Visit note: regional water utility, central stores and 14 works

They are tendering a framework for 100 suits a year. Staff shift chemical sacks, pump parts and pipe fittings from floor to shelf, and sick leave for backs and shoulders is high. They want a battery-powered suit, worn on the back, that helps the lower back at the hips and also both arms. Nothing may reach the floor, because they climb steps and kneel.

What the tender will measure at acceptance:
- Help of 6 kg at each hand (59 N), over 450 mm of hand travel; an empty hand is followed at 1 m/s.
- Up to 22 N m of help at each hip, following at 250 degrees a second at light load.
- Free movement: 105 degrees of forward bend at the hip, 15 backward for walking, thighs spread 25 degrees each.
- With the power off or lost, the wearer can still walk and move the arms.
- 2.5 hours of mixed work on one battery. Their chargers serve 21.6 V packs, so that voltage is fixed. Rated electrical power is 380 W for all drives together.
- IP44: yards are wet and hoses leak.
- At most 550 mm wide, for the racking aisles, and 6.5 kg with battery.
- Wearers from 155 to 185 cm, one size, shared between shifts.
- Gloved staff change the battery without tools. The utility's own workshop must be able to exchange any drive with hand tools.

It mates with no other machine. Loads are gripped by hand as now.

Our side: a mid-sized maker of powered aids, with machining, sheet metal, welding, several kinds of 3D printing, a sewing room and electronics assembly. Regular suppliers do casting, forging, plastic and rubber moulding, extrusion, gear cutting, heat treatment, plating and painting.

**Design reasoning**

**What the suit must carry**

Each hand needs 6 × 9.81 = 59 N upward, and each hip 22 N m for moments. The wearer's own body is the only ground, so every force must return to shoulders, pelvis and thighs. The width limit rules the hips, the mass limit rules the arms.

**1. Cords for the arms, levers for the hips**

A powered rigid arm would hold 59 N at about 0.6 m, which is 35 N m at each shoulder. That means two more drives, each stronger than a hip drive, inside 6.5 kg. A cord over the shoulder to a wrist cuff needs only the 59 N, and leaves the hand free to grip.

For the hips, a cord down the back loses. At 100 mm behind the joint, 22 N m needs 220 N a side, and 440 N would press along the spine that we want to relieve. So a drive at each hip turns a lever to the thigh.

**2. An inverted Y that is a closed tube**

A spine forks round the pelvis to a pod at each hip; a yoke on top carries two winches. Battery and main board lie in the spine and fork.

- The frame is two shells of PA6-GF30, 3.2 mm thick. Seventeen M4 screws join them, most of them along both rims of each arm, and their bosses key into towers, so the arm takes torque as a tube and not as an open channel.
- Each pod hangs on four M5 screws. The joint leans 32 degrees, so 22 N m puts 22 × cos 32° = 18.7 N m in its plane, or about 200 N on each screw at 23 mm radius. The other part, 22 × sin 32° = 11.7 N m, pulls two of them with about 150 N each, 40 mm from the other two. What their inserts hold in the sintered pod has to be tested.

**3. A hip drive thin enough for the aisle, and easy to turn back**

A frameless motor, 50 mm across with a 14 mm stack, gives 0.42 N m. Two spur stages, 18:100 and 14:84, make 33.3:1.

- Rated: 0.42 × 33.3 × 0.95 = 13 N m. The 22 N m peak asks 0.69 N m of the motor, 1.65 times its rating, so it is for moments only.
- A 100:1 strain-wave gear would multiply the rotor's felt inertia by (100/33.3)² = 9, and walking unpowered would suffer.
- Last stage: 22 N m / 33.6 mm = 655 N on teeth 9 mm wide, module 0.8. With a form factor of 0.33 that is about 280 MPa at the root, and the flanks see about 1300 MPa. So the gears are case-hardened 16MnCr5, which bears about 430 and 1500.
- The output shaft runs in a 6804 and a 6901 bearing. A lug in the case meets a rib of the output wheel 20 degrees behind upright, so a control fault can't overstretch the hip. Forward, the controller ends the travel at 120 degrees; the lug would do so only at 160, so a fault could still bend the hip too far. A second stop, just past 120, must be added to case or wheel.
- A magnet in the shaft's end gives the absolute hip angle.

Apart from that second stop, which must sit differently for the left and right hip, the same drive serves both sides.

**4. A lever that drives in one direction and yields in the other**

A hexagon, 15 mm across flats, drives a 7075 crank. A fore-and-aft hinge 60 mm below the hip lets the thigh spread 30 degrees out and 5 in. Below it, a 9.53 mm plate lever of 6061 bends round behind the thigh to a swivelling pad.

The pad lies 253 mm down the lever, so 22 N m is 87 N there. The hinge sees this 193 mm further down and 107 mm inward: 87 × 221 mm = 19.2 N m. Its lugs are 30 mm apart and take about 640 N each. That bends the 5 mm screw to about 450 MPa, so it is a 12.9 shoulder screw, which yields at about 1080.

**5. A winch that keeps one layer**

- A 27 mm drum turned 7:1 by a 0.15 N m motor gives 0.15 × 7 × 0.95 = 1.0 N m, or 74 N at the cord. I allow a fifth for friction in the lined guide, which leaves 59 N.
- 500 mm of stroke is 5.9 turns in a helical groove of 1.5 mm pitch. A single layer keeps pull proportional to current and length to motor angle.
- The stroke is centred on the outlet, so the cord fleets only about 4 degrees each way.
- A guard stands 0.8 mm off the drum, less than the 1.2 mm cord, so slack turns can't climb out of their groove.

**6. The guide's thrust must land on the shoulder**

The guide pushes its lower end down about as hard as the cord pulls: at most 1.4 N m / 13.5 mm = 104 N. A nylon holder on the breast takes this into a webbing loop sewn to the shoulder pad. At the wrist, a spring hook joins collar and cuff, so the cuff comes off the cord by hand. The wrist controller is held by hook and loop, and stays on its cable.

**7. Keeping water out, and letting out what the cords bring**

Foam gaskets shut the pods, foam tape the frame, battery cover and yoke, and lip seals the gear cases. The cords carry water into the yoke whatever we do. So a bulkhead and a foam seal part the yoke from the spine, and the yoke drains at its foot. All boards are varnished.

**8. Power and wiring**

380 W / 21.6 V = 17.6 A, within the pack's 20 A. Four identical driver boards sit beside their motors, so no motor lead runs through the frame. A thin signal cable follows each guide to the wrist; clamped stops keep pull off its plugs. On the right, a lead goes on to a force sensor in a finger sleeve. The power button latches and opens the supply by itself, and there are no brakes, so all drives go free.

Drawn out faster than about 1.6 m/s, a winch motor would make more than the 26.5 V at which the supply is capped, and would brake the cord with 65 N. That would hold back a hand thrown out in a fall. So each driver board must get a cut-off, which isn't in the model yet: two of the motor's three leads each pass through a pair of transistors set back to back, and with both leads open no current can flow. The other drives would draw on that motor even sooner, as soon as it makes more than the pack gives. So a winch's cut-off opens when a cord is drawn out at that speed: 21.6 / 17.1 = 1.26 m/s, or 19 / 17.1 = 1.11 m/s on a nearly empty pack. While the winch takes cord up, it stays closed. It closes again below 1 m/s, and the pull then grows from nothing. Only a live driver holds a cut-off closed, so all four are open whenever power is off. The transistors bear 150 V, enough for (150 - 26.5) / 17.1 = 7.2 m/s.

**Making, at 100 suits a year**

- Frame shells: injection moulded, because they are large and need glass fibre. Ribs and bosses have 0.75 degrees of draft. Most ribs are 1.9 mm at the tip and stay thinner than the wall down to the root, to limit sink marks.
- Pods, covers, yoke, thigh pads, holders: sintered PA12, too varied for tools. Pod covers and yoke lid sit on spigots in slots that point at their middle, which keeps the rims centred as shrinkage varies.
- Gear and winch cases: milled 6061, with seats and dowel holes cut together where shafts must line up.
- Steel shafts and gears: turned, hobbed, hardened, journals ground. The winch drum and its teeth are one piece of 7075, hard-anodised.
- Levers: laser-cut plate, bent at 64 mm inner radius, then reamed.
- Webbing and pads: laser-cut, which seals the edges, then sewn.
- Bought: motors, bearings, seals, battery, buckles, hooks, buttons.

**Assembly and service**

1. Contact block and main board into the inner shell.
2. Build the hip drives; screw on the pods, draw in their looms, plug in and insert the drives, close the covers.
3. Fit cranks, levers and pads.
4. Lay the other looms, tapes and spine seal; close the back shell.
5. Fit yoke tray, winches, drivers and guides; close the lid.
6. Fit the harness, sew in the holders, pin the guides to them, hook on the cuffs.
7. Board cover, battery, battery cover.

A hip drive comes out after the waist belt's screw, its lever, the pod cover and six screws; a winch after the cord's knot in the collar, the yoke lid and three screws. The battery cover hooks in at its low end and snaps under a thumb catch.

**Check against the brief**

| Target | Verdict |
|---|---|
| Nothing reaches the floor | Met: the levers end at the thighs |
| 59 N at each hand | To be tested: rests on the guide's friction |
| 450 mm of travel | Met: 500 |
| 1 m/s, empty hand | To be tested: 1.2 m/s at light load, less on a low battery |
| 22 N m at each hip | To be tested: gears and hinge work out; the joint's inserts are untried, and the frame's twist is only estimated |
| 250 degrees/s | To be tested at 21.6 V: drive rated 280. Missed on a nearly empty pack: 280 × 19 / 21.6 = 246, so the hip motor needs a slightly faster winding |
| Bend 105 / 15, spread 25 | Met: 120 / 20, and 30 |
| Free with power off | To be tested: no brakes, but gear and cord drag must be felt |
| 2.5 hours | To be tested: 65 Wh allows 26 W on average |
| 21.6 V, 380 W | Met at 21.6 V: 17.6 A of 20. Below 380 / 20 = 19 V, on a nearly empty pack, the main board must ease the drives to 20 A together, a limit still to be added |
| IP44 | To be tested |
| 550 mm wide | Met: about 484 over the pods |
| 6.5 kg | Met: 5.8 by calculation |
| 155 to 185 cm | To be tested on wearers, as is handing it over between shifts |
| Battery without tools; drives with hand tools | Drives: met. Battery: needs no tool, but its pull loop and the cover's catch are still to be tried with gloves, and enlarged if they fail |

Weak spots, of which I accept only the shoulder pad's seams:
- The plastic frame may let a pod turn about 5 degrees at 22 N m, and open the seam by almost the tape's whole 0.45 mm squeeze. Both are estimates. Unless a proper calculation and a loaded spray test show that the seam stays shut, the arms need thicker walls or more rim screws.
- A long still hold at 6 kg heats the winch, which then eases off. As drawn, it does so at 90 degrees without notice. So that no load is dropped, it must be made to warn first: at 75 degrees in the winding the lamps at the wrist blink and the winch motor sounds a tone. The hold loses 3 W, and the 30 g of copper alone take up 11.6 J a degree, so at least 38 s pass before 85 degrees. From there the pull of both cords sinks to nothing over 10 s, while the winding gains at most 2.6 degrees and stays under 90. Whether 10 s are enough to set the load down, and whether the warning is noticed in a noisy yard, has to be tried on wearers before release, and the hold gets shorter.
- With its cut-off open, a cord still drags on a hand thrown out in a fall: by friction, and by the winch's rotor, which the hand feels as about 1 kg. This drag has to be tested before release.
- Exchanging the shoulder pad means unpicking two seams.
- The load leaves the arms, but shoulders, back and legs still carry it. What the spine then bears must be worked out before release.

design.py (build123d, millimetres) builds the pieces and their assembly, and ends with product, the parts list, where each made piece names the folder of its shop programs. Its other words: bodies: what moves as one, the first standing still; joins: how the copies of a body hold; joints: a tree, each at 0 in the pose drawn; stops: copies that meet at the end of a range; couples: gears, screws, belts and cables; cables: drawn only; order: each copy with the way it comes from, and how far; show: about six seconds of the product at work; stands: false if it is held, hung or bolted down; set: formed after fitting; slings: cloth or cord fast to two bodies; yearly: how many are made in a year; spec: the ratings, loads, sizes and flows of such a product; drives: what moves each axis; tools: tool points with their payload. Part 1 of 4:

FILE: design.py
"""Powered back and arm lifting suit, as worn in a stoop: x rearward, y along the hip axis, z up."""
import math
from functools import cache

from build123d import *


HIP_Z = 347.1  # hip axis above the cuffs, which hang lowest; frame, pods and harness are measured from this axis
LEAN = 57  # of the trunk, from upright
SIDES = (-1, 1)  # the wearer's left and right; handed pieces are built for the right
FRAME_WALL = 3.2
WALL = 2.6  # of the pods
YOKE_WALL = 2.2
PLAY = 0.3  # between shells
SEAM = (0.8, 0.5)  # width and depth of a groove in a skin
LEAD_IN = 0.3  # chamfer on seats and shaft ends
PRESS = 0.03  # interference of a pressed seat
GASKET, GASKET_GAP = 2, 1.35  # closed-cell sheet, and the gap that it is squeezed into
TAPE, TAPE_GAP = 1.5, 1.05  # the same for foam tape

# ---------------------------------------------------------------- skins
# A row runs round one section: middle of the back, edge of the back, crease, inner edge, middle of the inner face.
SPINE_ROWS = [
    [(-383, 0, 334), (-383, 20, 333), (-387, 37, 321), (-395, 34, 290), (-395, 0, 289)],
    [(-344, 0, 324), (-344, 20, 323), (-348, 37, 311), (-356, 34, 280), (-356, 0, 279)],
    [(-295, 0, 311), (-295, 20, 310), (-299, 37, 298), (-307, 34, 267), (-307, 0, 266)],
    [(-250, 0, 300), (-250, 21, 299), (-254, 38, 287), (-262, 35, 256), (-262, 0, 255)],
    [(-198, 0, 288), (-198, 22, 287), (-202, 40, 275), (-212, 37, 242), (-212, 0, 241)],
    [(-139, 0, 267), (-139, 23, 266), (-145, 42, 254), (-160, 39, 219), (-160, 0, 218)],
    [(-90, 0, 246), (-91, 24, 244), (-98, 46, 231), (-116, 42, 195), (-116, 0, 194)],
    [(-52, 0, 226), (-58, 28, 227), (-72, 55, 211), (-86, 49, 181), (-76, 0, 175)],
    [(-16, 0, 204), (-32, 44, 207), (-56, 74, 191), (-60, 66, 160), (-32, 0, 148)],
]
FORK_ROW = [(33, 0, 133), (23, 0, 156), (12, 0, 189)]  # up the rear of the fork, on the centre line
# An arm's row goes on round its rear: inner edge, crease, edge of the back.
ARM_ROWS = [
    [(-12, 72, 190), (-34, 88, 185), (-49, 103, 169), (-48, 90, 134), (-12, 62, 134), (32, 54, 129), (25, 57, 149), (11, 62, 181)],
    [(-7, 134, 164), (-31, 137, 161), (-44, 135, 148), (-41, 119, 115), (-4, 113, 114), (33, 112, 112), (31, 121, 128), (19, 131, 157)],
    [(-2, 192, 138), (-30, 190, 134), (-41, 182, 123), (-40, 155, 90), (0, 153, 89), (37, 153, 88), (37, 178, 113), (25, 189, 132)],
    [(0, 236, 113), (-32, 231, 108), (-43, 218, 100), (-42, 173, 66), (0, 171, 66), (43, 173, 66), (44, 216, 95), (32, 230, 105)],
    [(0, 243, 72), (-37, 239, 70), (-47, 226, 67), (-45, 188, 42), (0, 186, 42), (48, 188, 42), (50, 226, 63), (40, 239, 67)],
    [(0, 243, 28), (-39, 238, 28), (-48, 226, 28), (-47, 198, 22), (0, 198, 22), (49, 198, 22), (51, 226, 26), (41, 238, 26)],
    [(0, 242, -14), (-40, 237, -14), (-50, 226, -14), (-49, 198, -10), (0, 198, -10), (47, 198, -10), (48, 226, -14), (38, 237, -14)],
    [(0, 241, -42), (-39, 236, -37), (-50, 225, -39), (-49, 198, -38), (0, 198, -42), (42, 198, -42), (43, 225, -44), (34, 236, -42)],
    [(0, 232, -55), (-27, 229, -50), (-33, 221, -53), (-32, 199, -53), (0, 199, -56), (28, 199, -55), (29, 221, -55), (24, 229, -54)],
]
# The yoke has a frame of its own: x up the spine from its seat, z out of the back.
YOKE_SEAT, YOKE_RISE = (-313, 0, 317), 15
STEM_ROWS = [
    [(-80, 0, 1), (-80, 22, 1), (-80, 42, -11), (-80, 39, -53), (-80, 0, -54)],
    [(-40, 0, 1), (-40, 22, 1), (-40, 42, -11), (-40, 39, -53), (-40, 0, -54)],
    [(-5, 0, 1), (-5, 22, 1), (-5, 42, -10), (-5, 39, -56), (-5, 0, -57)],
    [(22, 0, 2), (22, 23, 2), (20, 47, -9), (20, 44, -58), (22, 0, -59)],
    [(56, 0, 3), (48, 30, 3), (43, 58, -8), (43, 54, -56), (56, 0, -56)],
]
CROTCH_ROW = [(81, 0, -52), (83, 0, -8), (77, 0, 3)]
BRANCH_ROWS = [
    [(79, 34, 3), (72, 53, 3), (63, 75, -7), (63, 72, -53), (79, 34, -53), (85, 20, -51), (87, 20, -8), (82, 22, 3)],
    [(100, 58, 3), (88, 71, 3), (76, 85, -6), (78, 83, -51), (100, 58, -49), (110, 30, -46), (112, 28, -8), (107, 35, 3)],
    [(120, 72, 3), (108, 85, 2), (96, 99, -6), (96, 97, -48), (118, 71, -45), (134, 49, -42), (136, 47, -10), (131, 56, 2)],
    [(136, 85, -4), (122, 100, -5), (110, 114, -15), (110, 113, -42), (134, 85, -40), (148, 66, -38), (150, 65, -15), (146, 72, -5)],
    [(139, 88, -14), (127, 101, -15), (117, 114, -21), (117, 114, -35), (138, 88, -35), (150, 73, -33), (151, 72, -20), (148, 77, -14)],
]
CREASE = 5  # how far a skin's corners blend into their faces


def way(degrees, y=0):
    """The direction in the side view that lies so many degrees above rearward."""
    return Vector(math.cos(math.radians(degrees)), y, math.sin(math.radians(degrees)))


def side_plane(origin, degrees):
    """A frame in the side view: its x lies so many degrees above rearward, its z a right angle further on."""
    return Plane(origin, x_dir=way(degrees), z_dir=way(degrees + 90)).location


def faceted(row):
    """A row with each corner opened into two points, so that the skin keeps its facets."""
    row, out = [Vector(p) for p in row], []
    for k, p in enumerate(row):
        near = (row[k - 1], row[(k + 1) % len(row)])
        out += [p] if k % 4 == 0 else [p + (q - p) * min(CREASE / (q - p).length, 0.3) for q in near]
    return out


def fork_cage(stem, crotch, arm):
    """Points and quads of a closed Y: a stem, and two like arms that meet it at the crotch."""
    points, quads = [], []

    def number(row):
        points.extend(row)
        return list(range(len(points) - len(row), len(points)))

    def flip(row):
        return [Vector(p.X, -p.Y, p.Z) for p in row]

    def tube(rings):
        quads.extend((a[k - 1], a[k], b[k], b[k - 1]) for a, b in zip(rings, rings[1:]) for k in range(14))
        end = rings[-1]
        middle = [end[0], *number([(points[end[k]] + points[end[-k]]) / 2 for k in range(2, 6)]), end[7]]
        for k in range(5):
            quads.extend([(end[k + 1], end[k + 2], middle[k + 1], middle[k]), (middle[k], middle[k + 1], end[-k - 2], end[-k - 1])])

    rings = [number(half + flip(half[-2:0:-1])) for half in map(faceted, stem)]
    seat, rear = rings[-1], number(faceted([*stem[-1], *crotch])[8:])
    tube([[r[-k] for k in range(14)] for r in rings[::-1]])
    tube([seat[:8] + rear, *(number(faceted(row)) for row in arm)])
    tube([[r[-k] for k in range(14)] for r in ([seat[0], *seat[:6:-1], *rear], *(number(flip(faceted(row))) for row in arm))])
    return points, quads


def patches(points, quads):
    """The 4 x 4 poles of the bicubic patch that each quad of a cage holds, and the skin's point and normal at each corner."""
    around, inner, beside = {}, {}, {}
    turns = [q[k:] + q[:k] for q in quads for k in range(4)]
    for a, b, c, d in turns:
        around.setdefault(a, []).append(b)
    for a, b, c, d in turns:
        inner[a, b] = beside[a, d] = (points[a] * len(around[a]) + (points[b] + points[d]) * 2 + points[c]) / (len(around[a]) + 5)
    corner = {a: sum((inner[a, b] for b in near), Vector()) / len(near) for a, near in around.items()}
    edge = {pair: (inner[pair] + beside[pair]) / 2 for pair in inner}
    nets = [[[corner[a], edge[a, b], edge[b, a], corner[b]], [edge[a, d], inner[a, b], inner[b, c], edge[b, c]],
             [edge[d, a], inner[d, a], inner[c, d], edge[c, b]], [corner[d], edge[d, c], edge[c, d], corner[c]]] for a, b, c, d in quads]
    normals = {a: sum(((edge[a, b] - corner[a]).cross(inner[a, b] - corner[a]).normalized() for b in near), Vector()).normalized() for a, near in around.items()}
    return nets, corner, normals


@cache
def skin(name, depth=0):
    """The smooth outer body of the frame or the yoke, or the room that lies depth inside it."""
    points, quads = fork_cage(*{"frame": (SPINE_ROWS, FORK_ROW, ARM_ROWS), "yoke": (STEM_ROWS, CROTCH_ROW, BRANCH_ROWS)}[name])
    nets, corner, normals = patches(points, quads)
    goal = {k: corner[k] - normals[k] * depth * math.copysign(1, normals[0].Z) for k in corner}
    for _ in range(3 if depth else 0):
        points = [p + goal[k] - corner[k] for k, p in enumerate(points)]
        nets, corner, _ = patches(points, quads)
    return Solid(Shell([Face.make_bezier_surface(net) for net in nets]))


# ---------------------------------------------------------------- features that many pieces share
UP = (Align.CENTER, Align.CENTER, Align.MIN)
CLEAR = {2.2: 2.7, 2.5: 2.7, 3: 3.4, 4: 4.5, 5: 5.5}  # clearance holes
COARSE = {3: 3.8, 4: 4.8, 5: 5.8}  # those in long shells, which shrink unlike
PEG, PEG_SLOT = 6.2, (7.2, 6.5)  # a spigot that places a sintered cover, and its slot
INSERTS = {2.5: 3, 3: 4, 4: 6, 5: 7}  # lengths of the brass inserts
SUNK_HEAD = (11.2, 3.1)  # ISO 10642 M5
PILOT = 1.7  # for a 2.2 screw in nylon
CORNER = 3.5  # inside corners of milled walls


def rod(d, z0, z1, at=(0, 0), place=Location()):
    """A cylinder that stands on (x, y) from z0 to z1."""
    return place * Solid.make_cylinder(d / 2, abs(z1 - z0), Plane((*at, min(z0, z1))))


def block(xs, ys, zs, place=Location()):
    """A box between the given pairs of coordinates."""
    return place * Solid.make_box(*(abs(b - a) for a, b in (xs, ys, zs)), Plane(tuple(min(p) for p in (xs, ys, zs))))


def prism(face, z0, z1, place=Location()):
    """A sketch in the xy plane, drawn out from z0 to z1."""
    return [place * Solid.extrude(Pos(0, 0, z0) * f, (0, 0, z1 - z0)) for f in face.faces()]


def polygon(points):
    return Face(Wire.make_polygon(points))


def section(solid, place):
    """The face in which the place's xy plane cuts a solid, near its origin."""
    return (place.inverse() * solid).intersect(polygon([(-90, -70), (130, -70), (130, 70), (-90, 70)])).faces()[0]


def inset(face, by):
    """A smooth outline, drawn in by so much."""
    rim = face.outer_wire()
    inward = lambda t: math.copysign(by, (rim % t).cross(face.center() - rim @ t).Z)
    return Face(Wire([Edge.make_spline([rim @ t + Vector(0, 0, inward(t)).cross(rim % t) for t in (k / 90 for k in range(90))], periodic=True)]))


def turned(points, place=Location()):
    """The solid of an (r, z) outline."""
    return place * Solid.revolve(polygon([(r, 0, z) for r, z in points]), 360, Axis.Z)


def stepped(start, steps, edge=LEAD_IN):
    """The (r, z) outline of a shaft: steps are (diameter, z where it ends), and both ends are chamfered."""
    points, z = [], start
    for d, end in steps:
        points, z = [*points, (d / 2, z), (d / 2, end)], end
    (r0, z0), (r1, z1) = points[0], points[-1]
    return [(0, z0), (r0 - edge, z0), (r0, z0 + edge), *points[1:-1], (r1, z1 - edge), (r1 - edge, z1), (0, z1)]


def seat(d, mouth, floor, at=(0, 0)):
    """A bore from its mouth to its floor, with a lead-in."""
    lead = math.copysign(LEAD_IN, floor - mouth)
    return turned([(0, mouth), (d / 2 + LEAD_IN, mouth), (d / 2, mouth + lead), (d / 2, floor), (0, floor)], Pos(*at))


def insert_hole(size, place):
    """The hole for a brass insert whose face lies on the place's origin."""
    return rod(size + 1, -INSERTS[size] - 2, 0.5, place=place)


def screw_way(size, place, grip, head, holes=CLEAR):
    """The hole of a screw whose head bears on the place's origin, and the well over it."""
    return [rod(holes[size], -grip - 0.5, 1, place=place), rod(head, 0, 70, place=place)]


def peg_slots(places, deep):
    """A slot under each place. All point at their middle, so that the cover stays centred however it has shrunk."""
    middle = sum((p.position for p in places), Vector()) / len(places)
    with BuildSketch() as slot:
        SlotOverall(*PEG_SLOT)
    return [s for p in places for s in prism(slot.sketch, -deep, 1, Plane(p.position, x_dir=p.position - middle, z_dir=Plane(p).z_dir).location)]


def both(*shapes):
    """The shapes, and their images in the centre plane."""
    return [*shapes, *(s.mirror(Plane.XZ) for s in shapes)]


def pairs(points):
    return [(x, s * y) for x, y in points for s in SIDES]


def outline(discs, lugs=(), bars=(), hull=True, blend=CORNER):
    """A milled outline: discs (x, radius) joined by their tangents, round lugs (x, y, radius) and bars (x0, x1, width), blended."""
    discs = [(x, r + blend) for x, r in discs]
    with BuildSketch() as path:  # of the middle of a cutter that leaves those blends
        for x, y, r in [*((x, 0, r) for x, r in discs), *((x, y, r + blend) for x, y, r in lugs)]:
            with Locations((x, y)):
                Circle(r)
        for (x0, r0), (x1, r1) in zip(discs, discs[1:] if hull else ()):
            c = (r0 - r1) / (x1 - x0)
            s = math.sqrt(1 - c * c)
            Polygon((x0 + r0 * c, -r0 * s), (x1 + r1 * c, -r1 * s), (x1 + r1 * c, r1 * s), (x0 + r0 * c, r0 * s), align=None)
        for x0, x1, width in bars:
            with Locations(((x0 + x1) / 2, 0)):
                Rectangle(x1 - x0, width + 2 * blend)
    return Face(path.face().outer_wire().offset_2d(-blend))


BACKLASH = 0.04  # taken off each tooth


def tip_d(gear):
    module, count, shift = gear
    return module * (count + 2 + 2 * shift)


def apart(a, b):
    return a[0] * (a[1] + b[1]) / 2


def teeth(gear):
    """The outline of a 20 degree involute gear (module, teeth, shift), with a tooth on +x."""
    module, count, shift = gear
    pressure, pitch = math.radians(20), module * count / 2
    base, root, tip = pitch * math.cos(pressure), pitch + module * (shift - 1.25), tip_d(gear) / 2
    involute = lambda a: math.tan(a) - a
    half = lambda r: (module * (math.pi / 2 + 2 * shift * math.tan(pressure)) - BACKLASH) / (2 * pitch) + involute(pressure) - involute(math.acos(min(base / r, 1)))
    low, edges = max(base, root), []
    for k in range(count):
        at = lambda r, side, step=0: (r * math.cos(a := 2 * math.pi * (k + step) / count + side * half(r)), r * math.sin(a))
        for side in SIDES:
            edges.append(Edge.make_three_point_arc(at(low, side), at((low + tip) / 2, side), at(tip, side)))
            edges += [Edge.make_line(at(root, side), at(low, side))] if low > root else []
        edges += [Edge.make_three_point_arc(at(tip, -1), at(tip, 0), at(tip, 1)), Edge.make_line(at(root, 1), at(root, -1, 1))]
    return Face(Wire(edges))


# ---------------------------------------------------------------- strips that are cut flat and then formed
def neutral(radius, thick):
    return 0.38 if radius <= thick else 0.43 if radius <= 3 * thick else 0.5


def allowance(angle, radius, thick):
    return math.radians(abs(angle)) * (radius + neutral(radius, thick) * thick)


def unrolled(thick, legs, base=0):
    """Both ends and the bends (start, angle, radius, skew) of a strip. Its legs are (flat run, angle, inner radius, skew); leg number base begins at x = 0."""
    x, starts, bends = 0, [], []
    for run, *bend in legs:
        starts.append(x)
        x += run
        if bend:
            angle, radius, skew = (*bend, 0)[:3]
            bends.append((x, angle, radius, skew))
            x += allowance(angle, radius, thick) / math.cos(math.radians(skew))
    return -starts[base], x - starts[base], [(at - starts[base], *rest) for at, *rest in bends]


def legs_round(corners, thick):
    """The legs of a strip whose underside runs through (x, z) corners, each but the ends with its inner radius."""
    steps = [Vector(b[:2]) - Vector(a[:2]) for a, b in zip(corners, corners[1:])]
    turns = [math.degrees(math.atan2(a.cross(b).Z, a.dot(b))) for a, b in zip(steps, steps[1:])]
    backs = [0, *((c[2] + thick * (t > 0)) * math.tan(math.radians(abs(t) / 2)) for c, t in zip(corners[1:], turns)), 0]
    runs = [s.length - a - b for s, a, b in zip(steps, backs, backs[1:])]
    return [*((run, t, c[2]) for run, t, c in zip(runs, turns, corners[1:])), (runs[-1],)]


def curl(angle, radius, thick, share=1):
    """Where a bend that starts on the y axis has taken the strip, after that share of its angle."""
    axis = radius + thick if angle > 0 else -radius
    return Pos(0, 0, axis) * Rot(0, -angle * share, 0) * Pos(0, 0, -axis)


def flats(thick, bends):
    """Where each flat of a formed strip lies."""
    places = [Location()]
    for x, angle, radius, skew in bends:
        line = Pos(x, 0) * Rot(0, 0, skew)
        places.append(places[-1] * line * curl(angle, radius, thick) * Pos(-allowance(angle, radius, thick), 0) * line.inverse())
    still = places[sum(b[0] < 0 for b in bends)].inverse()
    return [still * p for p in places]


def formed(blank, thick, bends):
    """The flats and bends of a flat blank, formed."""
    rest, solids, places = blank, [], flats(thick, bends)
    for (x, angle, radius, skew), place in zip(bends, places):
        line, wide = Pos(x, 0) * Rot(0, 0, skew), allowance(angle, radius, thick)
        solids += prism(rest.cut(block((0, 2000), (-2000, 2000), (-1, 1), line)), 0, thick, place)
        rest = rest.cut(block((-2000, wide), (-2000, 2000), (-1, 1), line))
        shares = [(k / 10) ** 1.5 for k in range(11)]
        rims = (line.inverse() * blank).outer_wire().edges()
        spans = [sorted(p.Y for e in rims for p in e.find_intersection_points(Edge.make_line((wide * f, -2000), (wide * f, 2000)))) for f in shares]
        for k in range(0, len(spans[0]), 2):
            cuts = [place * line * curl(angle, radius, thick, f) * Wire.make_polygon([(0, y[k], 0), (0, y[k + 1], 0), (0, y[k + 1], thick), (0, y[k], thick)]) for f, y in zip(shares, spans)]
            if all(math.dist(y, spans[0]) < 1e-4 for y in spans):
                pivot = Axis((0, 0, radius + thick if angle > 0 else -radius), (0, -math.copysign(1, angle), 0))
                solids.append(Solid.revolve(Face(cuts[0]), abs(angle), pivot.located(place * line)))
            else:
                solids.append(Solid.make_loft(cuts))
    solids += prism(rest, 0, thick, places[-1])
    return solids[0].fuse(*solids[1:], tol=0.001)


def curve(points):
    """A smooth edge through the points; two give a straight one."""
    return Edge.make_spline([Vector(p) for p in points]) if len(points) > 2 else Edge.make_line(*points)


# ---------------------------------------------------------------- hip drive
# Its frame: z outward along the hip axis from the joint between case and lid, x up the pod.
DRIVE_Y = 222
OUTPUT_WHEEL, LAY_PINION = (0.8, 84, -0.3), (0.8, 14, 0.3)
LAY_WHEEL, HIP_PINION = (0.6, 100, 0), (0.6, 18, 0)
LAY_X = apart(OUTPUT_WHEEL, LAY_PINION)
MOTOR_X = LAY_X + apart(LAY_WHEEL, HIP_PINION)
SECOND_STAGE, FIRST_STAGE = OUTPUT_WHEEL[1] / LAY_PINION[1], LAY_WHEEL[1] / HIP_PINION[1]
BEARINGS = {"6804": (20, 32, 7), "6901": (12, 24, 6), "696": (6, 15, 5), "686": (6, 13, 5), "684": (4, 9, 4)}
HIP_MOTOR = dict(od=50, stack=14, ends=4, gap_d=35, gap=0.6, bore=26, rim=1.6, slots=18, poles=20, wire=1.4, leads=7, angles=(160, 180, 200, 0))
WINCH_MOTOR = dict(od=40, stack=12, ends=3.6, gap_d=25.5, gap=0.4, bore=17, rim=1.5, slots=12, poles=14, wire=1.2, leads=3.5, angles=(-8, -3, 2, 7))
SEATS = {name: d - (0.015 if d > 10 else 0.007) for name, (_, d, _) in BEARINGS.items()}  # N7, and M6 for the smallest
GLUE, SLIP, JOURNAL = 0.05, 0.03, 0.01
STATOR_LEDGE, POST_D, LEAD_D, RELIEF = 0.8, 5.5, 4, (3.5, 0.3)  # a blind seat is relieved so much narrower, and so deep
CASE_DISCS = [(0, 37), (LAY_X, 33.4), (MOTOR_X, 27)]
CASE_WALL = 1.8
EARS, EAR_R = pairs([(-27, 30), (20, 37), (63, 31)]), 4.5
DOWELS, DOWEL_R, DOWEL_LONG, DOWEL_PROUD = [(-38.5, 0), (41.5, 36.5)], 3.5, 16, 7  # the dowels meet the lid before the shafts do
CASE_LUGS = [*((x, y, EAR_R) for x, y in EARS), *((x, y, DOWEL_R) for x, y in DOWELS)]
CASE_FLOOR, CASE_BACK, CASE_RIB, CASE_NOSE, MOTOR_FLOOR, MOTOR_BACK, POST_TOP = -10.5, -12.5, -18, -26, -27, -28.5, -33
NOSE_D, BOSS_D, SEAL, SEAL_Z, LIP_D = 39, 19, (20, 30, 5), -24.5, 25
NOSE_LEAD, SHAFT_LEAD = (1.5, 30), (18, 2)  # cones that open the seals: length and angle on the nose; small diameter and length on the shaft
MAIN_BEARING_Z, LAY_BEARING_Z, ROTOR_BEARING_Z, LID_BEARING_Z = -18, -16, -27.2, 5.7
FLOAT = 0.1  # end play of a shaft between its bearings
STACK_Z = -5.5  # the stator's face toward the gears
LID_PLATE, LID_ROOM, LID_DRUM, LID_TOP = 2, 5.5, 7.5, 13
LID_ROOMS, SENSOR_WINDOW, SENSOR_TAPPED = [(0, 25), (LAY_X, tip_d(LAY_WHEEL) + 1.8), (MOTOR_X, 16.6)], 19, 7
OUTPUT_FACES, LAY_FACES = (-9.5, -0.5), (0.7, 4.7)
WHEEL_RECESS, WHEEL_WEB, WHEEL_HOLES = (23, 58), 3, (6, 12, 20.25)  # inner and outer diameter; count, diameter and radius
WHEEL_FILLET, HUB_FILLET, LAY_HOLES = 0.762, 0.6, (6, 14, 17.5)
STOP_LUG, STOP_X, STOP_TOP, STOP_RIB = 11, 22.5, -4.5, 7  # a lug of the case meets a rib of the output wheel a right angle from plumb, which stops either hip 20 degrees behind upright
CRANK_HEX, HEX_PLAY = 15, 0.1
HEX_FLATS, HEX_Z, SHAFT_END, SHAFT_TAPPED = CRANK_HEX - HEX_PLAY, (-37.6, -27), 10.5, 15
MAGNET, CUP = (6, 2.5), (9, 3.5)  # the cup keeps the magnet's field off the steel shaft
NOSE_RING, RING_Z, RING_GROOVE = (NOSE_D, 2), -21.2, (42.1, 2.8)  # the O-ring round the nose, and its groove in the pod
DRIVER_SIZE, DRIVER_HOLES = (36, 40), pairs([(-13.5, 15.5), (13.5, 15.5)])
DRIVER_PLUG_Y, DRIVER_SIGNALS = 15.3, [(14.6, -7), (14.6, 6.5)]  # loom and motor plugs at the edges; Hall plug and sensor plug
SENSOR_SIZE, SENSOR_MIDDLE, SENSOR_HOLES, SENSOR_PLUG = (35, 40), 4.5, pairs([(0, 16)]), (18.4, 0)
SENSOR_AIR = 1  # between the angle board and the pod's cover
BOARD = 1.6
OUTPUT_STEPS = [(20 - JOURNAL, MAIN_BEARING_Z + 7), (23, OUTPUT_FACES[0]), (tip_d(OUTPUT_WHEEL), OUTPUT_FACES[1]), (14, LID_BEARING_Z), (12 - JOURNAL, SHAFT_END)]
OUTPUT_END = [(HEX_FLATS / 2, HEX_Z[0]), (SHAFT_LEAD[0] / 2, HEX_Z[0] + 0.9), (SHAFT_LEAD[0] / 2, HEX_Z[1]), (OUTPUT_STEPS[0][0] / 2, HEX_Z[1] + SHAFT_LEAD[1])]  # (r, z) before the hexagon is cut
LAY_STEPS = [(6 - JOURNAL, LAY_BEARING_Z + 5), (8, -10), (tip_d(LAY_PINION), LAY_FACES[0]), (8 + PRESS, LID_BEARING_Z), (6 - JOURNAL, LID_BEARING_Z + 5)]
HIP_PINION_STEPS = [(6 - JOURNAL, ROTOR_BEARING_Z + 5), (8 + PRESS, -12.5), (9, 0.2), (tip_d(HIP_PINION), 5.2), (8, LID_BEARING_Z), (6 - JOURNAL, LID_BEARING_Z + 5)]
HIP_HUB = dict(bore=8, d=26 - 0.03, long=18, collar=29, recess=21, deep=9)
WINCH_HUB = dict(bore=6 - PRESS, d=17 - 0.03, long=16, collar=19, recess=13, deep=7, nose=(7.8, 7.9))  # its nose stops on the inner ring of the rotor's bearing
HUB_COLLAR = 0.5


def drive_at(s):
    return Plane((0, s * DRIVE_Y, 0), x_dir=(0, 0, 1), z_dir=(0, s, 0)).location


def lead_points(motor):
    """Where the three phase leads and, last, the Hall lead leave a stator."""
    r = (motor["od"] / 2 - motor["rim"] + motor["gap_d"] / 2 + 1.3) / 2
    return [(r * math.cos(math.radians(a)), r * math.sin(math.radians(a))) for a in motor["angles"]]


def blind_seat(bearing, mouth, floor, at):
    """A bearing's seat, relieved under the inner ring."""
    return [seat(SEATS[bearing], mouth, floor, at), rod(BEARINGS[bearing][1] - RELIEF[0], floor, floor + math.copysign(RELIEF[1], floor - mouth), at)]


def case_outline():
    return outline(CASE_DISCS, CASE_LUGS)


def rib_outline():
    return outline([(0, NOSE_D / 2), CASE_DISCS[2]], bars=[(0, MOTOR_X, BOSS_D)], hull=False)


def room_outline():
    """Round the output wheel and the lay pinion."""
    with BuildSketch() as room:
        add(outline([(x, r - CASE_WALL) for x, r in CASE_DISCS[:2]]))
        with Locations((MOTOR_X, 0)):
            Circle(CASE_DISCS[2][1], mode=Mode.SUBTRACT)
        fillet([v for v in room.vertices() if v.X > LAY_X + 10], CORNER)
    return room.face()


def drum_outline():
    return outline([(0, 20), (LAY_X, CASE_DISCS[1][1] - 0.2), (MOTOR_X, 10.5)], hull=False)


def boss_outlines():
    with BuildSketch() as bosses:
        SlotOverall(39, 29, rotation=90)
        with Locations((LAY_X, 0), (MOTOR_X, 0)):
            Circle(BOSS_D / 2)
    return bosses.sketch


def make_gear_case():
    motor, od = (MOTOR_X, 0), HIP_MOTOR["od"]
    shoulder, (lead, angle), r = STACK_Z - HIP_MOTOR["stack"], NOSE_LEAD, NOSE_D / 2
    nose = turned([(0, 0), (r, 0), (r, CASE_NOSE + lead), (r - lead * math.tan(math.radians(angle)), CASE_NOSE), (0, CASE_NOSE)])
    with BuildPart() as case:
        extrude(case_outline(), CASE_BACK, dir=(0, 0, 1))
        extrude(rib_outline(), CASE_RIB, dir=(0, 0, 1))
        add([nose, rod(2 * CASE_DISCS[2][1], 0, MOTOR_BACK, motor)])
        add([rod(POST_D, MOTOR_BACK, POST_TOP, (MOTOR_X + x, y)) for x, y in DRIVER_HOLES])
        extrude(room_outline(), CASE_FLOOR, dir=(0, 0, 1), mode=Mode.SUBTRACT)
        add([seat(od + GLUE, 0, shoulder, motor), rod(od - 2 * STATOR_LEDGE, shoulder, MOTOR_FLOOR, motor)], mode=Mode.SUBTRACT)
        add([rod(BOSS_D, MOTOR_FLOOR, ROTOR_BEARING_Z + 5, motor), rod(STOP_LUG, CASE_FLOOR, STOP_TOP, (STOP_X, 0))])
        add([*blind_seat("696", ROTOR_BEARING_Z + 5, ROTOR_BEARING_Z, motor), *blind_seat("696", CASE_FLOOR, LAY_BEARING_Z, (LAY_X, 0))], mode=Mode.SUBTRACT)
        add([seat(SEATS["6804"], CASE_FLOOR, MAIN_BEARING_Z), rod(LIP_D, 0, CASE_NOSE), seat(SEAL[1], MAIN_BEARING_Z, SEAL_Z)], mode=Mode.SUBTRACT)
        add([rod(3, 0, CASE_BACK, p) for p in EARS + DOWELS], mode=Mode.SUBTRACT)
        add([rod(2.5, MOTOR_FLOOR, POST_TOP, (MOTOR_X + x, y)) for x, y in DRIVER_HOLES], mode=Mode.SUBTRACT)
        add([rod(LEAD_D, MOTOR_FLOOR, MOTOR_BACK, (MOTOR_X + x, y)) for x, y in lead_points(HIP_MOTOR)], mode=Mode.SUBTRACT)
    return case.part


def make_gear_lid():
    lay, motor, floor = (LAY_X, 0), (MOTOR_X, 0), LID_BEARING_Z + FLOAT
    with BuildPart() as lid:
        extrude(case_outline(), LID_PLATE, dir=(0, 0, 1))
        extrude(drum_outline(), LID_DRUM, dir=(0, 0, 1))
        extrude(boss_outlines(), LID_TOP, dir=(0, 0, 1))
        add([rod(d, 0, LID_ROOM, (x, 0)) for x, d in LID_ROOMS], mode=Mode.SUBTRACT)
        add([seat(SEATS["6901"], LID_ROOM, floor + 6), rod(SENSOR_WINDOW, 0, LID_TOP), *blind_seat("696", LID_ROOM, floor + 5, lay), *blind_seat("696", LID_ROOM, floor + 5, motor)], mode=Mode.SUBTRACT)
        add([*(rod(CLEAR[3], 0, LID_PLATE, p) for p in EARS), *(rod(3 + SLIP, 0, LID_PLATE, p) for p in DOWELS), *(rod(2.5, LID_TOP, LID_TOP - SENSOR_TAPPED, p) for p in SENSOR_HOLES)], mode=Mode.SUBTRACT)
    return lid.part


def geared_shaft(start, steps, gear):
    """A stepped shaft whose step of the gear's tip diameter carries the teeth."""
    k = [d for d, _ in steps].index(tip_d(gear))
    with BuildPart() as shaft:
        add(turned(stepped(start, [(d, z) if n != k else (steps[k + 1][0] - 1, z) for n, (d, z) in enumerate(steps)])))
        extrude(Pos(0, 0, steps[k - 1][1]) * teeth(gear), steps[k][1] - steps[k - 1][1], dir=(0, 0, 1))
    return shaft.part


def ring_of(holes):
    count, _, radius = holes
    return [(radius * math.cos(2 * math.pi * k / count), radius * math.sin(2 * math.pi * k / count)) for k in range(count)]


def recess_outline():
    """The output wheel's recess, parted by the rib that the stop lug meets."""
    with BuildSketch() as recess:
        Circle(WHEEL_RECESS[1] / 2)
        Circle(WHEEL_RECESS[0] / 2, mode=Mode.SUBTRACT)
        with Locations((-STOP_LUG / 2, 0)):
            Rectangle(STOP_RIB, WHEEL_RECESS[1], align=(Align.MAX, Align.CENTER), mode=Mode.SUBTRACT)
        fillet(recess.vertices().filter_by(lambda v: abs(v.Y) > 1), STOP_LUG / 2 + 0.5)
    return recess.sketch


def wheel_holes():
    return [p for p in ring_of(WHEEL_HOLES) if abs(p[0] + (STOP_LUG + STOP_RIB) / 2) > STOP_RIB]


def make_output_gear():
    web = OUTPUT_FACES[1] - WHEEL_WEB
    with BuildPart() as gear:
        add(geared_shaft(HEX_Z[0], OUTPUT_STEPS, OUTPUT_WHEEL))
        add(turned([*OUTPUT_END, (12, OUTPUT_END[-1][1]), (12, HEX_Z[0])]), mode=Mode.SUBTRACT)
        extrude(Pos(0, 0, OUTPUT_FACES[0]) * recess_outline(), web - OUTPUT_FACES[0], dir=(0, 0, 1), mode=Mode.SUBTRACT)
        fillet(gear.edges().filter_by_position(Axis.Z, web, web).filter_by(lambda e: e.bounding_box().size.Z < 0.01), WHEEL_FILLET)
        fillet(gear.edges().filter_by_position(Axis.Z, OUTPUT_FACES[1], OUTPUT_FACES[1]).filter_by(GeomType.CIRCLE).filter_by(lambda e: e.is_closed), HUB_FILLET)
        add([rod(WHEEL_HOLES[1], *OUTPUT_FACES, p) for p in wheel_holes()], mode=Mode.SUBTRACT)
        with BuildSketch(Plane.XY.offset(HEX_Z[0])):  # the hexagon that drives the crank
            Circle(12)
            RegularPolygon(HEX_FLATS / 2, 6, major_radius=False, mode=Mode.SUBTRACT)
        extrude(amount=HEX_Z[1] - HEX_Z[0], mode=Mode.SUBTRACT)
        add([rod(6, HEX_Z[0], HEX_Z[0] + SHAFT_TAPPED), rod(CUP[0], SHAFT_END - CUP[1], SHAFT_END)], mode=Mode.SUBTRACT)
    return gear.part


def make_magnet_cup():
    with BuildPart() as cup:
        add(rod(CUP[0] - GLUE, 0, CUP[1]))
        add(rod(MAGNET[0] + 0.1, CUP[1] - MAGNET[1], CUP[1]), mode=Mode.SUBTRACT)
    return cup.part


def make_lay_pinion():
    return geared_shaft(LAY_BEARING_Z, LAY_STEPS, LAY_PINION)


def make_hip_pinion():
    return geared_shaft(ROTOR_BEARING_Z, HIP_PINION_STEPS, HIP_PINION)


def make_lay_wheel():
    thick = LAY_FACES[1] - LAY_FACES[0]
    with BuildPart() as wheel:
        extrude(teeth(LAY_WHEEL), thick, dir=(0, 0, 1))
        add([seat(8, 0, thick), *(rod(LAY_HOLES[1], 0, thick, p) for p in ring_of(LAY_HOLES))], mode=Mode.SUBTRACT)
    return wheel.part


def hub_outline(bore, d, long, collar, recess, deep, nose=None):
    """Carries a rotor from z = 0 up, on a collar under it; a nose (diameter, length) goes on below."""
    end, neck = (-nose[1], [(nose[0] / 2, -nose[1]), (nose[0] / 2, -HUB_COLLAR)]) if nose else (-HUB_COLLAR, [])
    return [(bore / 2 + LEAD_IN, end), *neck, (collar / 2, -HUB_COLLAR), (collar / 2, 0), (d / 2, 0), (d / 2, long - LEAD_IN), (d / 2 - LEAD_IN, long),
            (recess / 2, long), (recess / 2, long - deep), (bore / 2, long - deep), (bore / 2, LEAD_IN + end)]


def rotor_hub(sizes):
    with BuildPart() as hub:
        with BuildSketch(Plane.XZ):
            Polygon(*hub_outline(**sizes), align=None)
        revolve(axis=Axis.Z)
    return hub.part


def make_hip_rotor_hub():
    return rotor_hub(HIP_HUB)


def make_winch_rotor_hub():
    return rotor_hub(WINCH_HUB)


# ---------------------------------------------------------------- crank and thigh lever
# Their frame: x down the lever from the hip axis, z outward from the lever's middle.
LEVER_Y, LEVER_TILT = 189.5, 18  # the crank hangs so far forward of plumb
CRANK_THICK, CRANK_HUB, TONGUE, HINGE_X = 11, 17, 18, 60
CRANK_BACK, CRANK_WELL = -15, 23  # the back plate carries both stops and sinks the screw
LEVER_THICK, LEVER_TOP, LUG, NOTCH = 9.53, 40, 14, 8.5  # the lugs stand LUG above the pin, the notch goes NOTCH below it
SPREAD = (-5, 30)  # of the side hinge, inward and outward: a wide squat stays off the stop, where the lugs bear 60 N m, or 320 N on the pad
SHOULDER_X, SHELF_END, TONGUE_END, TAIL = HINGE_X - LUG - 1 - CORNER, HINGE_X - 8, HINGE_X + 6, 14
TAIL_Z = TAIL * math.tan(math.radians(SPREAD[0])) - LEVER_THICK / 2 / math.cos(math.radians(SPREAD[0]))  # the lever's face meets the tail's edge
SHELF_Z = -LUG * math.sin(math.radians(SPREAD[1])) - LEVER_THICK / 2 * math.cos(math.radians(SPREAD[1]))  # the lugs' ends meet the shelf
HINGE_PIN = (5, 40)
HINGE_BUSH = dict(d=7, long=5, flange=10, wall=1)  # two in the tongue; their flanges take the thrust inside the fork
# The blade is bent round the thigh. Its blank: x round the thigh from where the bend begins, y along it.
ROLL_TILT, ROLL_START, ROLL_R = 35, 44, 64
BLADE_FRONT = [(-30, 106), (-16, 142), (0, 169), (34, 206), (60, 228), (88, 240), (112, 243.5)]
BLADE_REAR = [(-3, 86), (0, 108), (4, 122), (17, 151), (43, 186), (69, 208), (92, 218), (112, 220.5)]
BLADE_END, PAD_PIN = 158, (146, 232)
LEVER_BENDS = [(0, -90, ROLL_R, 0)]
BLADE = Rot(0, 0, ROLL_TILT - LEVER_TILT) * Pos(0, -ROLL_START, -LEVER_THICK / 2) * Rot(0, 0, -90)  # the blank in the right lever's frame


def lever_at(s):
    return Plane((0, s * LEVER_Y, 0), x_dir=way(-90 - LEVER_TILT), z_dir=(0, s, 0)).location


def crank_outline(end=None):
    """The back plate; or the body with its tongue, which reaches to end."""
    with BuildSketch() as sketch:
        Circle(CRANK_HUB)
        edge = [(SHOULDER_X, TONGUE / 2), (end, TONGUE / 2)] if end else [(SHELF_END, LEVER_TOP / 2), (HINGE_X + TAIL, TONGUE / 2)]
        half = [(0, CRANK_HUB), (SHOULDER_X, LEVER_TOP / 2), *edge]
        Polygon(*((x, -y) for x, y in half), *half[::-1], align=None)
        if end:
            fillet(sketch.vertices().filter_by(lambda v: math.isclose(v.X, SHOULDER_X) and abs(v.Y) < TONGUE), CORNER)
    return sketch.sketch


def bush_places():
    """The tongue's two cheeks, on the hinge's axis."""
    return [Pos(HINGE_X, s * TONGUE / 2) * Rot(-90 * s, 0, 0) for s in SIDES]


def make_hip_crank():
    half = CRANK_THICK / 2
    with BuildPart() as crank:
        for end, low, top in ((None, CRANK_BACK, SHELF_Z), (HINGE_X + TAIL, SHELF_Z, TAIL_Z), (TONGUE_END, TAIL_Z, half)):
            extrude(Pos(0, 0, low) * crank_outline(end), top - low, dir=(0, 0, 1))
        with BuildSketch():
            RegularPolygon(CRANK_HEX / 2, 6, major_radius=False)
        extrude(amount=half, both=True, mode=Mode.SUBTRACT)
        add([rod(CRANK_WELL, CRANK_BACK, -half), *(p * seat(HINGE_BUSH["d"], 0, -TONGUE / 2) for p in bush_places())], mode=Mode.SUBTRACT)
    return crank.part


def lever_blank(s):
    """The right lever's blank for s = 1; the left one is its image."""
    top, gap, edge = HINGE_X - LUG, TONGUE / 2 + HINGE_BUSH["wall"] + 0.15, LEVER_TOP / 2
    fork = [(HINGE_X + 10, edge), (top, edge), (top, gap), (HINGE_X + NOTCH, gap)]
    fork = [(BLADE.inverse() * Pos(x, y, -LEVER_THICK / 2)).position for x, y in fork + [(x, -y) for x, y in fork[::-1]]]
    front, rear, half = [fork[0], *BLADE_FRONT], [fork[-1], *BLADE_REAR], BLADE_FRONT[-1][1] - PAD_PIN[1]
    tip = [(BLADE_END - half, PAD_PIN[1] + half), (BLADE_END, PAD_PIN[1]), (BLADE_END - half, PAD_PIN[1] - half)]
    blank = Face(Wire([*Wire.make_polygon(fork, close=False).edges(), curve(front), curve(rear), curve([front[-1], tip[0]]), Edge.make_three_point_arc(*tip), curve([tip[2], rear[-1]])]))
    return blank if s > 0 else blank.mirror(Plane.XZ)


def lever_holes(s):
    """Hinge and pad pin, each as the frame whose z is its axis."""
    hinge = (BLADE.inverse() * Pos(HINGE_X, 0) * Rot(90, 0, 0), flats(LEVER_THICK, LEVER_BENDS)[1] * Pos(*PAD_PIN))
    return [handed(p, s) for p in hinge]


def handed(place, s):
    """A right-hand place, or its image for the left; a piece that is its own image in its xz plane fits both."""
    p = Plane(place)
    flip = lambda v: Vector(v.X, s * v.Y, v.Z)
    return Plane(flip(p.origin), x_dir=flip(p.x_dir), z_dir=flip(p.z_dir)).location


def thigh_lever(s):
    hinge, pin = lever_holes(s)
    with BuildPart() as lever:
        add(formed(lever_blank(s), LEVER_THICK, LEVER_BENDS))
        add([rod(HINGE_PIN[0] + SLIP, -LEVER_TOP / 2 - 1, LEVER_TOP / 2 + 1, place=hinge), rod(6 + SLIP, -1, LEVER_THICK + 1, place=pin)], mode=Mode.SUBTRACT)
    return lever.part


def make_left_lever():
    return thigh_lever(-1)


def make_right_lever():
    return thigh_lever(1)


# ---------------------------------------------------------------- frame, battery cover and pods
# The bay's frame: x down the spine, z out of the back, from the middle of the battery's underside. The frame's two shells leave their moulds along this z.
BAY = side_plane((-130, 0, 221), -22.5)
YOKE = side_plane(YOKE_SEAT, -YOKE_RISE) * Rot(0, 0, 180)
JOINT = Plane((0, 164, 118), x_dir=(1, 0, 0), z_dir=(0, math.cos(math.radians(32)), -math.sin(math.radians(32)))).location  # frame to pod; the fork is split here
JOINT_SCREWS, BULKHEAD, SPIGOT = [(-22, -10), (18, -10), (-22, 14), (17, 14)], 4, (25, 19, 3)  # the spigot's hole, bore and length
PARTING = [(-240, -10), (-140, 5.5), (-60, 14.5), (20, 12.5), (70, 6), (110, -8), (150, -13), (185, -18.8), (230, -38)]  # (x, z) on the centre plane
PARTING_AXIS, DRAFT = -400, 0.75  # turned about this height, that line runs along the frame's creases
REAR_WALL = [(176, 0), (178, 60), (183, 100), (193, 140), (201, 162)]  # fills the inside of the rear crease
SPINE_TOP, SHUT_OFF = (-212, -7), 4  # where the spine ends on the parting; the lean of faces where steel shuts on steel
SPINE_END, SPINE_HALF = 12, 36.1  # in the yoke's frame: the end of the socket, and the spine's half width
YOKE_SCREWS, YOKE_GRIP, YOKE_TUBE = [(x, s * 17, z) for x, z in ((-178, -24), (-201, -27)) for s in SIDES], 4.5, 19  # on their spot faces
# Screws follow both rims of each arm out to its pod, and their bosses key into their towers, so that the arm takes the hip's torque as a closed tube.
FRONT_SCREWS, REAR_SCREWS = [(-112, 19, 3), (62, 46, 0), (98, 80, -16), (115, 122, -34), (124, 148, -44)], [(167, 52, -18), (176, 106, -33), (186, 142, -49.5)]
SHELL_SCREWS = [(x, s * y, z) for x, y, z in FRONT_SCREWS + REAR_SCREWS for s in SIDES] + [(165, 0, -15)]  # where boss meets tower
SHELL_GRIP, BOSS_SPIGOT = 3.5, 1.2
KEY_BORES, PILOT_X = (8.9, 9.2), FRONT_SCREWS[1][0]  # the two towers in the frame's middle place the shells; the others leave room for their shrinkage
SEAL_X, SEAL_THICK, SEAL_SQUEEZE, SEAL_HOLES, LOOM = -79.5, 4, 1.5, [(-8, -3.5), (8, -3.5)], 3.8  # up the spine from this seal all is wet, and drains
SEAL_SLIT, SIDE_HOLE = 0.3, (4, -97, -2)  # the looms are laid into the seal from its edge; diameter, x and z of the hole in each side of the spine
SEAL_AT, SEAL_RIB, DRAIN = Plane.YZ.offset(SEAL_X).location, ((SEAL_X + 0.8, SEAL_X + SEAL_THICK - 0.8), 20), 2.5
RIM_LIP, JOINT_BAND, SPLIT_BAND = 1, (1, 5.2), (1.4, 2.8)  # the lip that hides a seal; from where to where the joint's gasket lies; inset and width of the pod cover's
SPINE_GROOVES, GROOVE_END = 13, -157
COVER_EDGE = [(-80, 35), (-20, 36.5), (40, 39), (75, 46), (100, 59), (121, 71), (137, 68), (159, 37)]
COVER_WALL, COVER_GAP, LEDGE, CORE = 2, 1, 3, 2.6  # the cover squeezes its tape into COVER_GAP; ribs and bosses root CORE under the skin
FACET_TOP, FACET_LOW, FACET_DEEP = [(139, 0), (146.5, 52), (169, 98), (189, 138)], [(169, 0), (175.5, 70), (193, 138)], 0.6  # the sunk facet on the fork's rear
BATTERY = (142, 58, 24)
RIB, CRADLE_RIBS, CRADLE_TOP, CHANNEL = 1.9, (-55, 35), 5, 21
CONTACT_X, CONTACT_Z, CONTACT_FOOT = 58, -7, 2.5
CONTACT_SCREWS, CONTACT_BLADES = pairs([(CONTACT_X, 19)]), (-7.5, 0, 7.5)
GUIDE_POSTS, GUIDE_POST = pairs([(0, 13)]), (4, 12)  # they enter the pack before the blades do, and bar it when it is turned round
MAIN_AT, MAIN_SIZE, MAIN_HOLES = Pos(113, 0, -9), (62, 80), pairs([(-27, 36), (27, 36)])
MAIN_PLUGS = {"battery": (-26, 2.5), "thermistor": (-16, -11), "hip": (6, 33), "winch": (-13, 24), "button": (-15, 35)}
LAMPS, PIPE, PIPE_TOP, LENS = pairs([(88, 12)]), (3, 32), 26, (27.5, 30)
BOARD_COVER, COVER_LEG = (3, 4.6), (6.6, 4.6, 2)  # its two faces under the skin; diameter, well and floor of the legs that the rear board screws hold

LATCH_X, LATCH_END, LATCH_WIDE, LATCH_HOOK, BARB = -93.3, -83.3, 18, 35.25, 1.2  # the catch's notch, its width, and the underside of its nose
NOTCH_PLAY, NOTCH_FOOT = 0.3, 29.5  # beside the catch, just under the wall; above the ledge the notch opens into the cover's recess
CATCH_LEG, CATCH_FOOT, CATCH_SCREWS = 2.2, (2, 5.5, 9), pairs([(-87, 15)])  # the foot's underside, its screws' seats and its top
BAY_START, BATTERY_RIBS = -74, (-45, 40)  # where the opening begins; the cover's ribs on the battery
SKIRT, SKIRT_EDGE = (0.4, 1.6), [(-80, 6), (72, 6), (90, -4), (160, -4)]  # play, thickness and lower edge of the skirt that keeps the cover flat on its tape
FINGER_X, FINGER_Y, FINGER_WIDE, FINGER_HOOK, COVER_PIVOT = COVER_EDGE[-1][0] - LEDGE - SKIRT[0], 29, 12, -2, 6  # the cover hooks in at its low end, and swings down about that edge onto the catch
COVER_SWING = (10, 3)  # degrees until the fingers are free, and the room that the board cover leaves the skirt for it
SNAP_AT, SNAP = Pos(95, 52.1, SKIRT_EDGE[-1][1]) * Rot(0, 0, 120), (0.6, 0.7, 3.5, 35)  # a barb on the skirt holds down each wing of the cover: its grip, play, height and face's angle; 13 N at the top end draws both off
POD_SPLIT = 224
COVER_LAND, LAND_START = 0.6, 85  # from that height up the skin meets the split at a slant, and the cover's edge is blunted
COVER_SCREWS, COVER_SPIGOT = pairs([(-39, 24), (80, 32)]), 1.2  # in the drive's frame
POD_SEAM, POD_DOT = [(-52, 56), (5, 45), (54, 25)], (-3, 61)  # (x, z) on the cover's face
BELT_BOLT, BELT_Y, BELT_BOSS = (-36, 36), 170, 17  # x and z; the face of its boss, and its diameter there
BELT_ROOT, BELT_PAD, BELT_RIB = ((-31, 41), (13, 24), 200), ((14, 50), -16), 6  # middle, half axes and y of the boss's root; the pad inside that ties it to the drive's screws, and the rib across the pod
STRAP_EYE, STRAP_SLOPE, EYE_BAR = (-53, 170, 92), 19.5, 7
BUTTON_AT = Plane((-40.5, 196, 100), x_dir=(0, 1, 0), z_dir=(-1, 0, 0)).location
TRUNK = side_plane((0, 0, 0), LEAN)  # x out of the back, z up the trunk
IN_BAY, OVER = BAY.inverse(), Rot(180, 0, 0)


def cover_outline(grow=0):
    left = [(x, -y) for x, y in COVER_EDGE]
    top, foot = [left[0], (COVER_EDGE[0][0] - 3, 0), COVER_EDGE[0]], [COVER_EDGE[-1], left[-1]]
    rim = Wire([*(curve(e[:6]) for e in (COVER_EDGE, left)), *(curve([e[5], e[6], e[7]]) for e in (COVER_EDGE, left)), curve(top), curve(foot)])
    return Face(Wire([curve([e @ (k / 12) for k in range(13)]) for e in rim.offset_2d(grow).edges()]) if grow else rim)


def over_bay(grow, start=None):
    """All that lies over the cover's outline, from start on."""
    room = prism(cover_outline(grow), -10, 60)[0]
    return room.cut(up_spine(start)) if start else room


def up_spine(x):
    return block((-250, x), (-90, 90), (-70, 70))


def frame_skin(depth=0):
    return IN_BAY * skin("frame", depth)


@cache
def round_core():
    """All that lies outside the depth at which ribs and bosses root."""
    return block((-350, 350), (-300, 300), (-300, 100)).cut(frame_skin(CORE))


def across(half):
    """Points that run from the centre plane outward, with their images before them."""
    return [(x, -y) for x, y in half[:0:-1]] + half


@cache
def frame_room(less=0):
    edge = across(REAR_WALL)
    behind_wall = Face(Wire([curve(edge), *Wire.make_polygon([edge[-1], (230, edge[-1][1]), (230, edge[0][1]), edge[0]], close=False).edges()]))
    return frame_skin(FRAME_WALL + less).cut(*prism(behind_wall, -90, 20, Pos(-less, 0)))


def joint_places(s):
    """The faces of the inserts in a pod; z points into the frame."""
    return [handed(JOINT * Pos(x, y) * OVER, s) for x, y in JOINT_SCREWS]


def beyond_joint(z):
    return block((-200, 200), (-200, 200), (z, 250), JOINT)


def beyond_ends(inward=0):
    """All that lies past the spine's top and past the faces that take the pods."""
    (x, z), lean = SPINE_TOP, 150 * math.tan(math.radians(SHUT_OFF))
    top = polygon([(x + inward, z), (x + inward + lean, z + 150), (x - 90, z + 150), (x - 90, z - 150), (x + inward + lean, z - 150)])
    return [*prism(top, -250, 250, Plane.XZ.location), *both(IN_BAY * beyond_joint(-inward))]


def under_parting(lift=0):
    axis, edge = Axis((0, 0, PARTING_AXIS), (1, 0, 0)), [(x, 0, z + lift) for x, z in PARTING]
    section = Face(Wire([curve(edge), *Wire.make_polygon([edge[-1], (edge[-1][0], 0, -200), (edge[0][0], 0, -200), edge[0]], close=False).edges()]))
    return Solid.revolve(section.rotate(axis, -45), 90, axis)


def boss(d, at, tip, root):
    """A round boss or core pin that grows with the draft from its tip to its root."""
    return turned([(0, tip), (d / 2, tip), (d / 2 + abs(root - tip) * math.tan(math.radians(DRAFT)), root), (0, root)], Pos(*at))


def rib(xs, ys, tip, root, draft=DRAFT):
    """The same for a rib or a blade of steel."""
    return Solid.extrude_taper(polygon([(xs[0], ys[0], tip), (xs[1], ys[0], tip), (xs[1], ys[1], tip), (xs[0], ys[1], tip)][::1 if root > tip else -1]), (0, 0, root - tip), -draft)


def spine_places():
    return [Pos(p) * OVER for p in YOKE_SCREWS]


def shell_places():
    """The faces of the inserts in the back shell: for the yoke's screws, and for its own."""
    return [p * Pos(0, 0, -YOKE_TUBE) for p in spine_places()], [Pos(p) * OVER for p in SHELL_SCREWS]


def wells(more=0):
    """The recesses for the heads of the shell screws."""
    return [boss(8.2 + more, (x, y), z - SHELL_GRIP + more, -90) for x, y, z in SHELL_SCREWS]


def rebate(more=0):
    """Inside the lip of the inner shell's rim, for the foam tape."""
    return frame_skin(RIM_LIP - more).cut(under_parting(-TAPE_GAP - more), up_spine(SEAL_X - 3 - more))


def make_inner_shell(drilled=True):
    (long, wide, _), bulkheads = BATTERY, both(IN_BAY * block((-90, 90), (-60, 60), (-BULKHEAD, 1), JOINT))
    with BuildPart() as fittings:
        add([rib((x, x + RIB), (-60, 60), CRADLE_TOP, -45) for x in CRADLE_RIBS])
        add(rib((-long / 2, long / 2), (-wide / 2 - PLAY, wide / 2 + PLAY), 0, 20), mode=Mode.SUBTRACT)
        add([rib((x, x + RIB), (-60, 60), CRADLE_TOP - 2, -45) for x in (-long / 2 - RIB - PLAY, long / 2 + PLAY)])
        add(rib((-long, long), (-CHANNEL, CHANNEL), -45, 20), mode=Mode.SUBTRACT)
        add([boss(8, p, CONTACT_Z, -45) for p in CONTACT_SCREWS] + [MAIN_AT * boss(4.5, p, 0, -40) for p in MAIN_HOLES])
        add([boss(10.5, (x, y), z + YOKE_TUBE, -45) for x, y, z in YOKE_SCREWS] + [boss(12.6, (x, y), z + BOSS_SPIGOT, -90) for x, y, z in SHELL_SCREWS])
    with BuildPart() as shell:
        add(frame_skin().intersect(under_parting()))
        add(frame_room().cut(*bulkheads), mode=Mode.SUBTRACT)
        add(rebate(), mode=Mode.SUBTRACT)
        add(frame_room(PLAY).intersect(Compound(bulkheads)))  # they rise into the back shell
        add(fittings.part.cut(round_core()))
        add([*beyond_ends(), *(rod(d, -1, BULKHEAD + 1, place=p) for d, p in bulkhead_holes() if drilled)], mode=Mode.SUBTRACT)
        add([*wells(), *(h for x, y, z in SHELL_SCREWS for h in (rod(COARSE[4], z - SHELL_GRIP - 1, z, (x, y)), rod(KEY_BORES[x != PILOT_X], z, z + BOSS_SPIGOT + 1, (x, y))))], mode=Mode.SUBTRACT)
        add([h for x, y, z in YOKE_SCREWS for h in (boss(COARSE[5], (x, y), z - 1, z + YOKE_TUBE + 1), rod(12.6, z - 5, z, (x, y)))], mode=Mode.SUBTRACT)
        add([boss(DRAIN, (SEAL_X - DRAIN, 0), -20, -5), *(rod(4, CONTACT_Z, CONTACT_Z - 10, p) for p in CONTACT_SCREWS), *(MAIN_AT * boss(PILOT - 0.15, p, -11, 1) for p in MAIN_HOLES)], mode=Mode.SUBTRACT)
    return shell.part


def bulkhead_holes():
    """(diameter, place) of what is drilled after moulding."""
    d, x, z = SIDE_HOLE
    side = Pos(x, SPINE_HALF + 1.5, z) * Rot(90, 0, 0)
    return [hole for s in SIDES for hole in ((SPIGOT[0], IN_BAY * handed(JOINT * OVER, s)), *((CLEAR[5], IN_BAY * p) for p in joint_places(s)), (d, handed(side, s)))]


def facet_outline():
    top, low = across(FACET_TOP), across(FACET_LOW)
    return Face(Wire([curve(top), curve(low), *(curve([top[k], low[k]]) for k in (0, -1))]))


def catch_notch(more=0, end=LATCH_END):
    half = LATCH_WIDE / 2 + NOTCH_PLAY + more
    return rib((LATCH_X - more, end + more), (-half, half), NOTCH_FOOT, 45, SHUT_OFF)


def make_back_shell():
    with BuildPart() as fittings:  # screw bosses, the rib on the spine seal, and those that the cover's fingers and barbs catch under
        for size, places in zip((5, 4), shell_places()):
            add([boss(2 * size + 0.5, tuple(p.position)[:2], p.position.Z, 45).cut(insert_hole(size, p), boss(size - 0.5, tuple(p.position)[:2], p.position.Z + 38, p.position.Z + 1)) for p in places])
        add(both(*(rib((x + 3.5, x + 20), (y - RIB / 2, y + RIB / 2), z + 3, 45) for x, y, z in REAR_SCREWS[1:])))  # gussets to the rear wall
        add([rib(SEAL_RIB[0], (-45, 45), SEAL_RIB[1], 45), *(boss(4.5, p, CATCH_FOOT[2], 45).cut(boss(PILOT - 0.15, p, CATCH_FOOT[2] + 11, CATCH_FOOT[2] - 1)) for p in CATCH_SCREWS)])
        add([rib((FINGER_X + SKIRT[0] + 0.1, FINGER_X + 12), (y - RIB / 2, y + RIB / 2), FINGER_HOOK, 25) for s in SIDES for y in (s * FINGER_Y - 4, s * FINGER_Y + 4)])
        add(both(*(SNAP_AT * rib((SNAP[1], 10), (y - RIB / 2, y + RIB / 2), SNAP[2], 30) for y in (-3, 3))))
    with BuildSketch() as sunk:  # the facet, and two grooves up the spine
        add(facet_outline())
        add(cover_outline(LEDGE), mode=Mode.SUBTRACT)
        with Locations(*pairs([(GROOVE_END, SPINE_GROOVES)])):
            Rectangle(70, 1.2, align=(Align.MAX, Align.CENTER))
    with BuildPart() as shell:
        add(frame_skin().cut(under_parting()))
        add([frame_room(), *beyond_ends()], mode=Mode.SUBTRACT)
        add(Compound(prism(sunk.sketch, -45, 45)).cut(frame_skin(FACET_DEEP), under_parting(2)), mode=Mode.SUBTRACT)
        add([*over_bay(0).fuse(catch_notch(end=COVER_EDGE[0][0])).cut(frame_skin(COVER_WALL), under_parting()).solids(), over_bay(-LEDGE, BAY_START)], mode=Mode.SUBTRACT)
        add(fittings.part.cut(round_core()))
        add(catch_notch(), mode=Mode.SUBTRACT)
    return shell.part


def spine_section():
    with BuildSketch() as blank:
        add(section(frame_skin(FRAME_WALL - SEAL_SQUEEZE), SEAL_AT).split(Plane.XZ.offset(-SEAL_RIB[1] - SEAL_SQUEEZE)))
        with Locations(*SEAL_HOLES):
            Circle(LOOM / 2, mode=Mode.SUBTRACT)
            Rectangle(SEAL_SLIT, 20, align=(Align.CENTER, Align.MAX), mode=Mode.SUBTRACT)
    return blank.face()


def frame_tapes():
    """Foam tape as laid on the inner shell's rim: down the left, round the fork's rear, and down the right."""
    over = TAPE - TAPE_GAP
    with BuildPart() as tape:
        add(frame_skin(RIM_LIP + 0.1).intersect(under_parting(over)))
        for beside in ([under_parting(-TAPE_GAP)], [up_spine(SEAL_X - 2), *beyond_ends()[1:]], [frame_room(-0.1)]):
            add(beside, mode=Mode.SUBTRACT)
    return tape.solids().sort_by(Axis.Y)
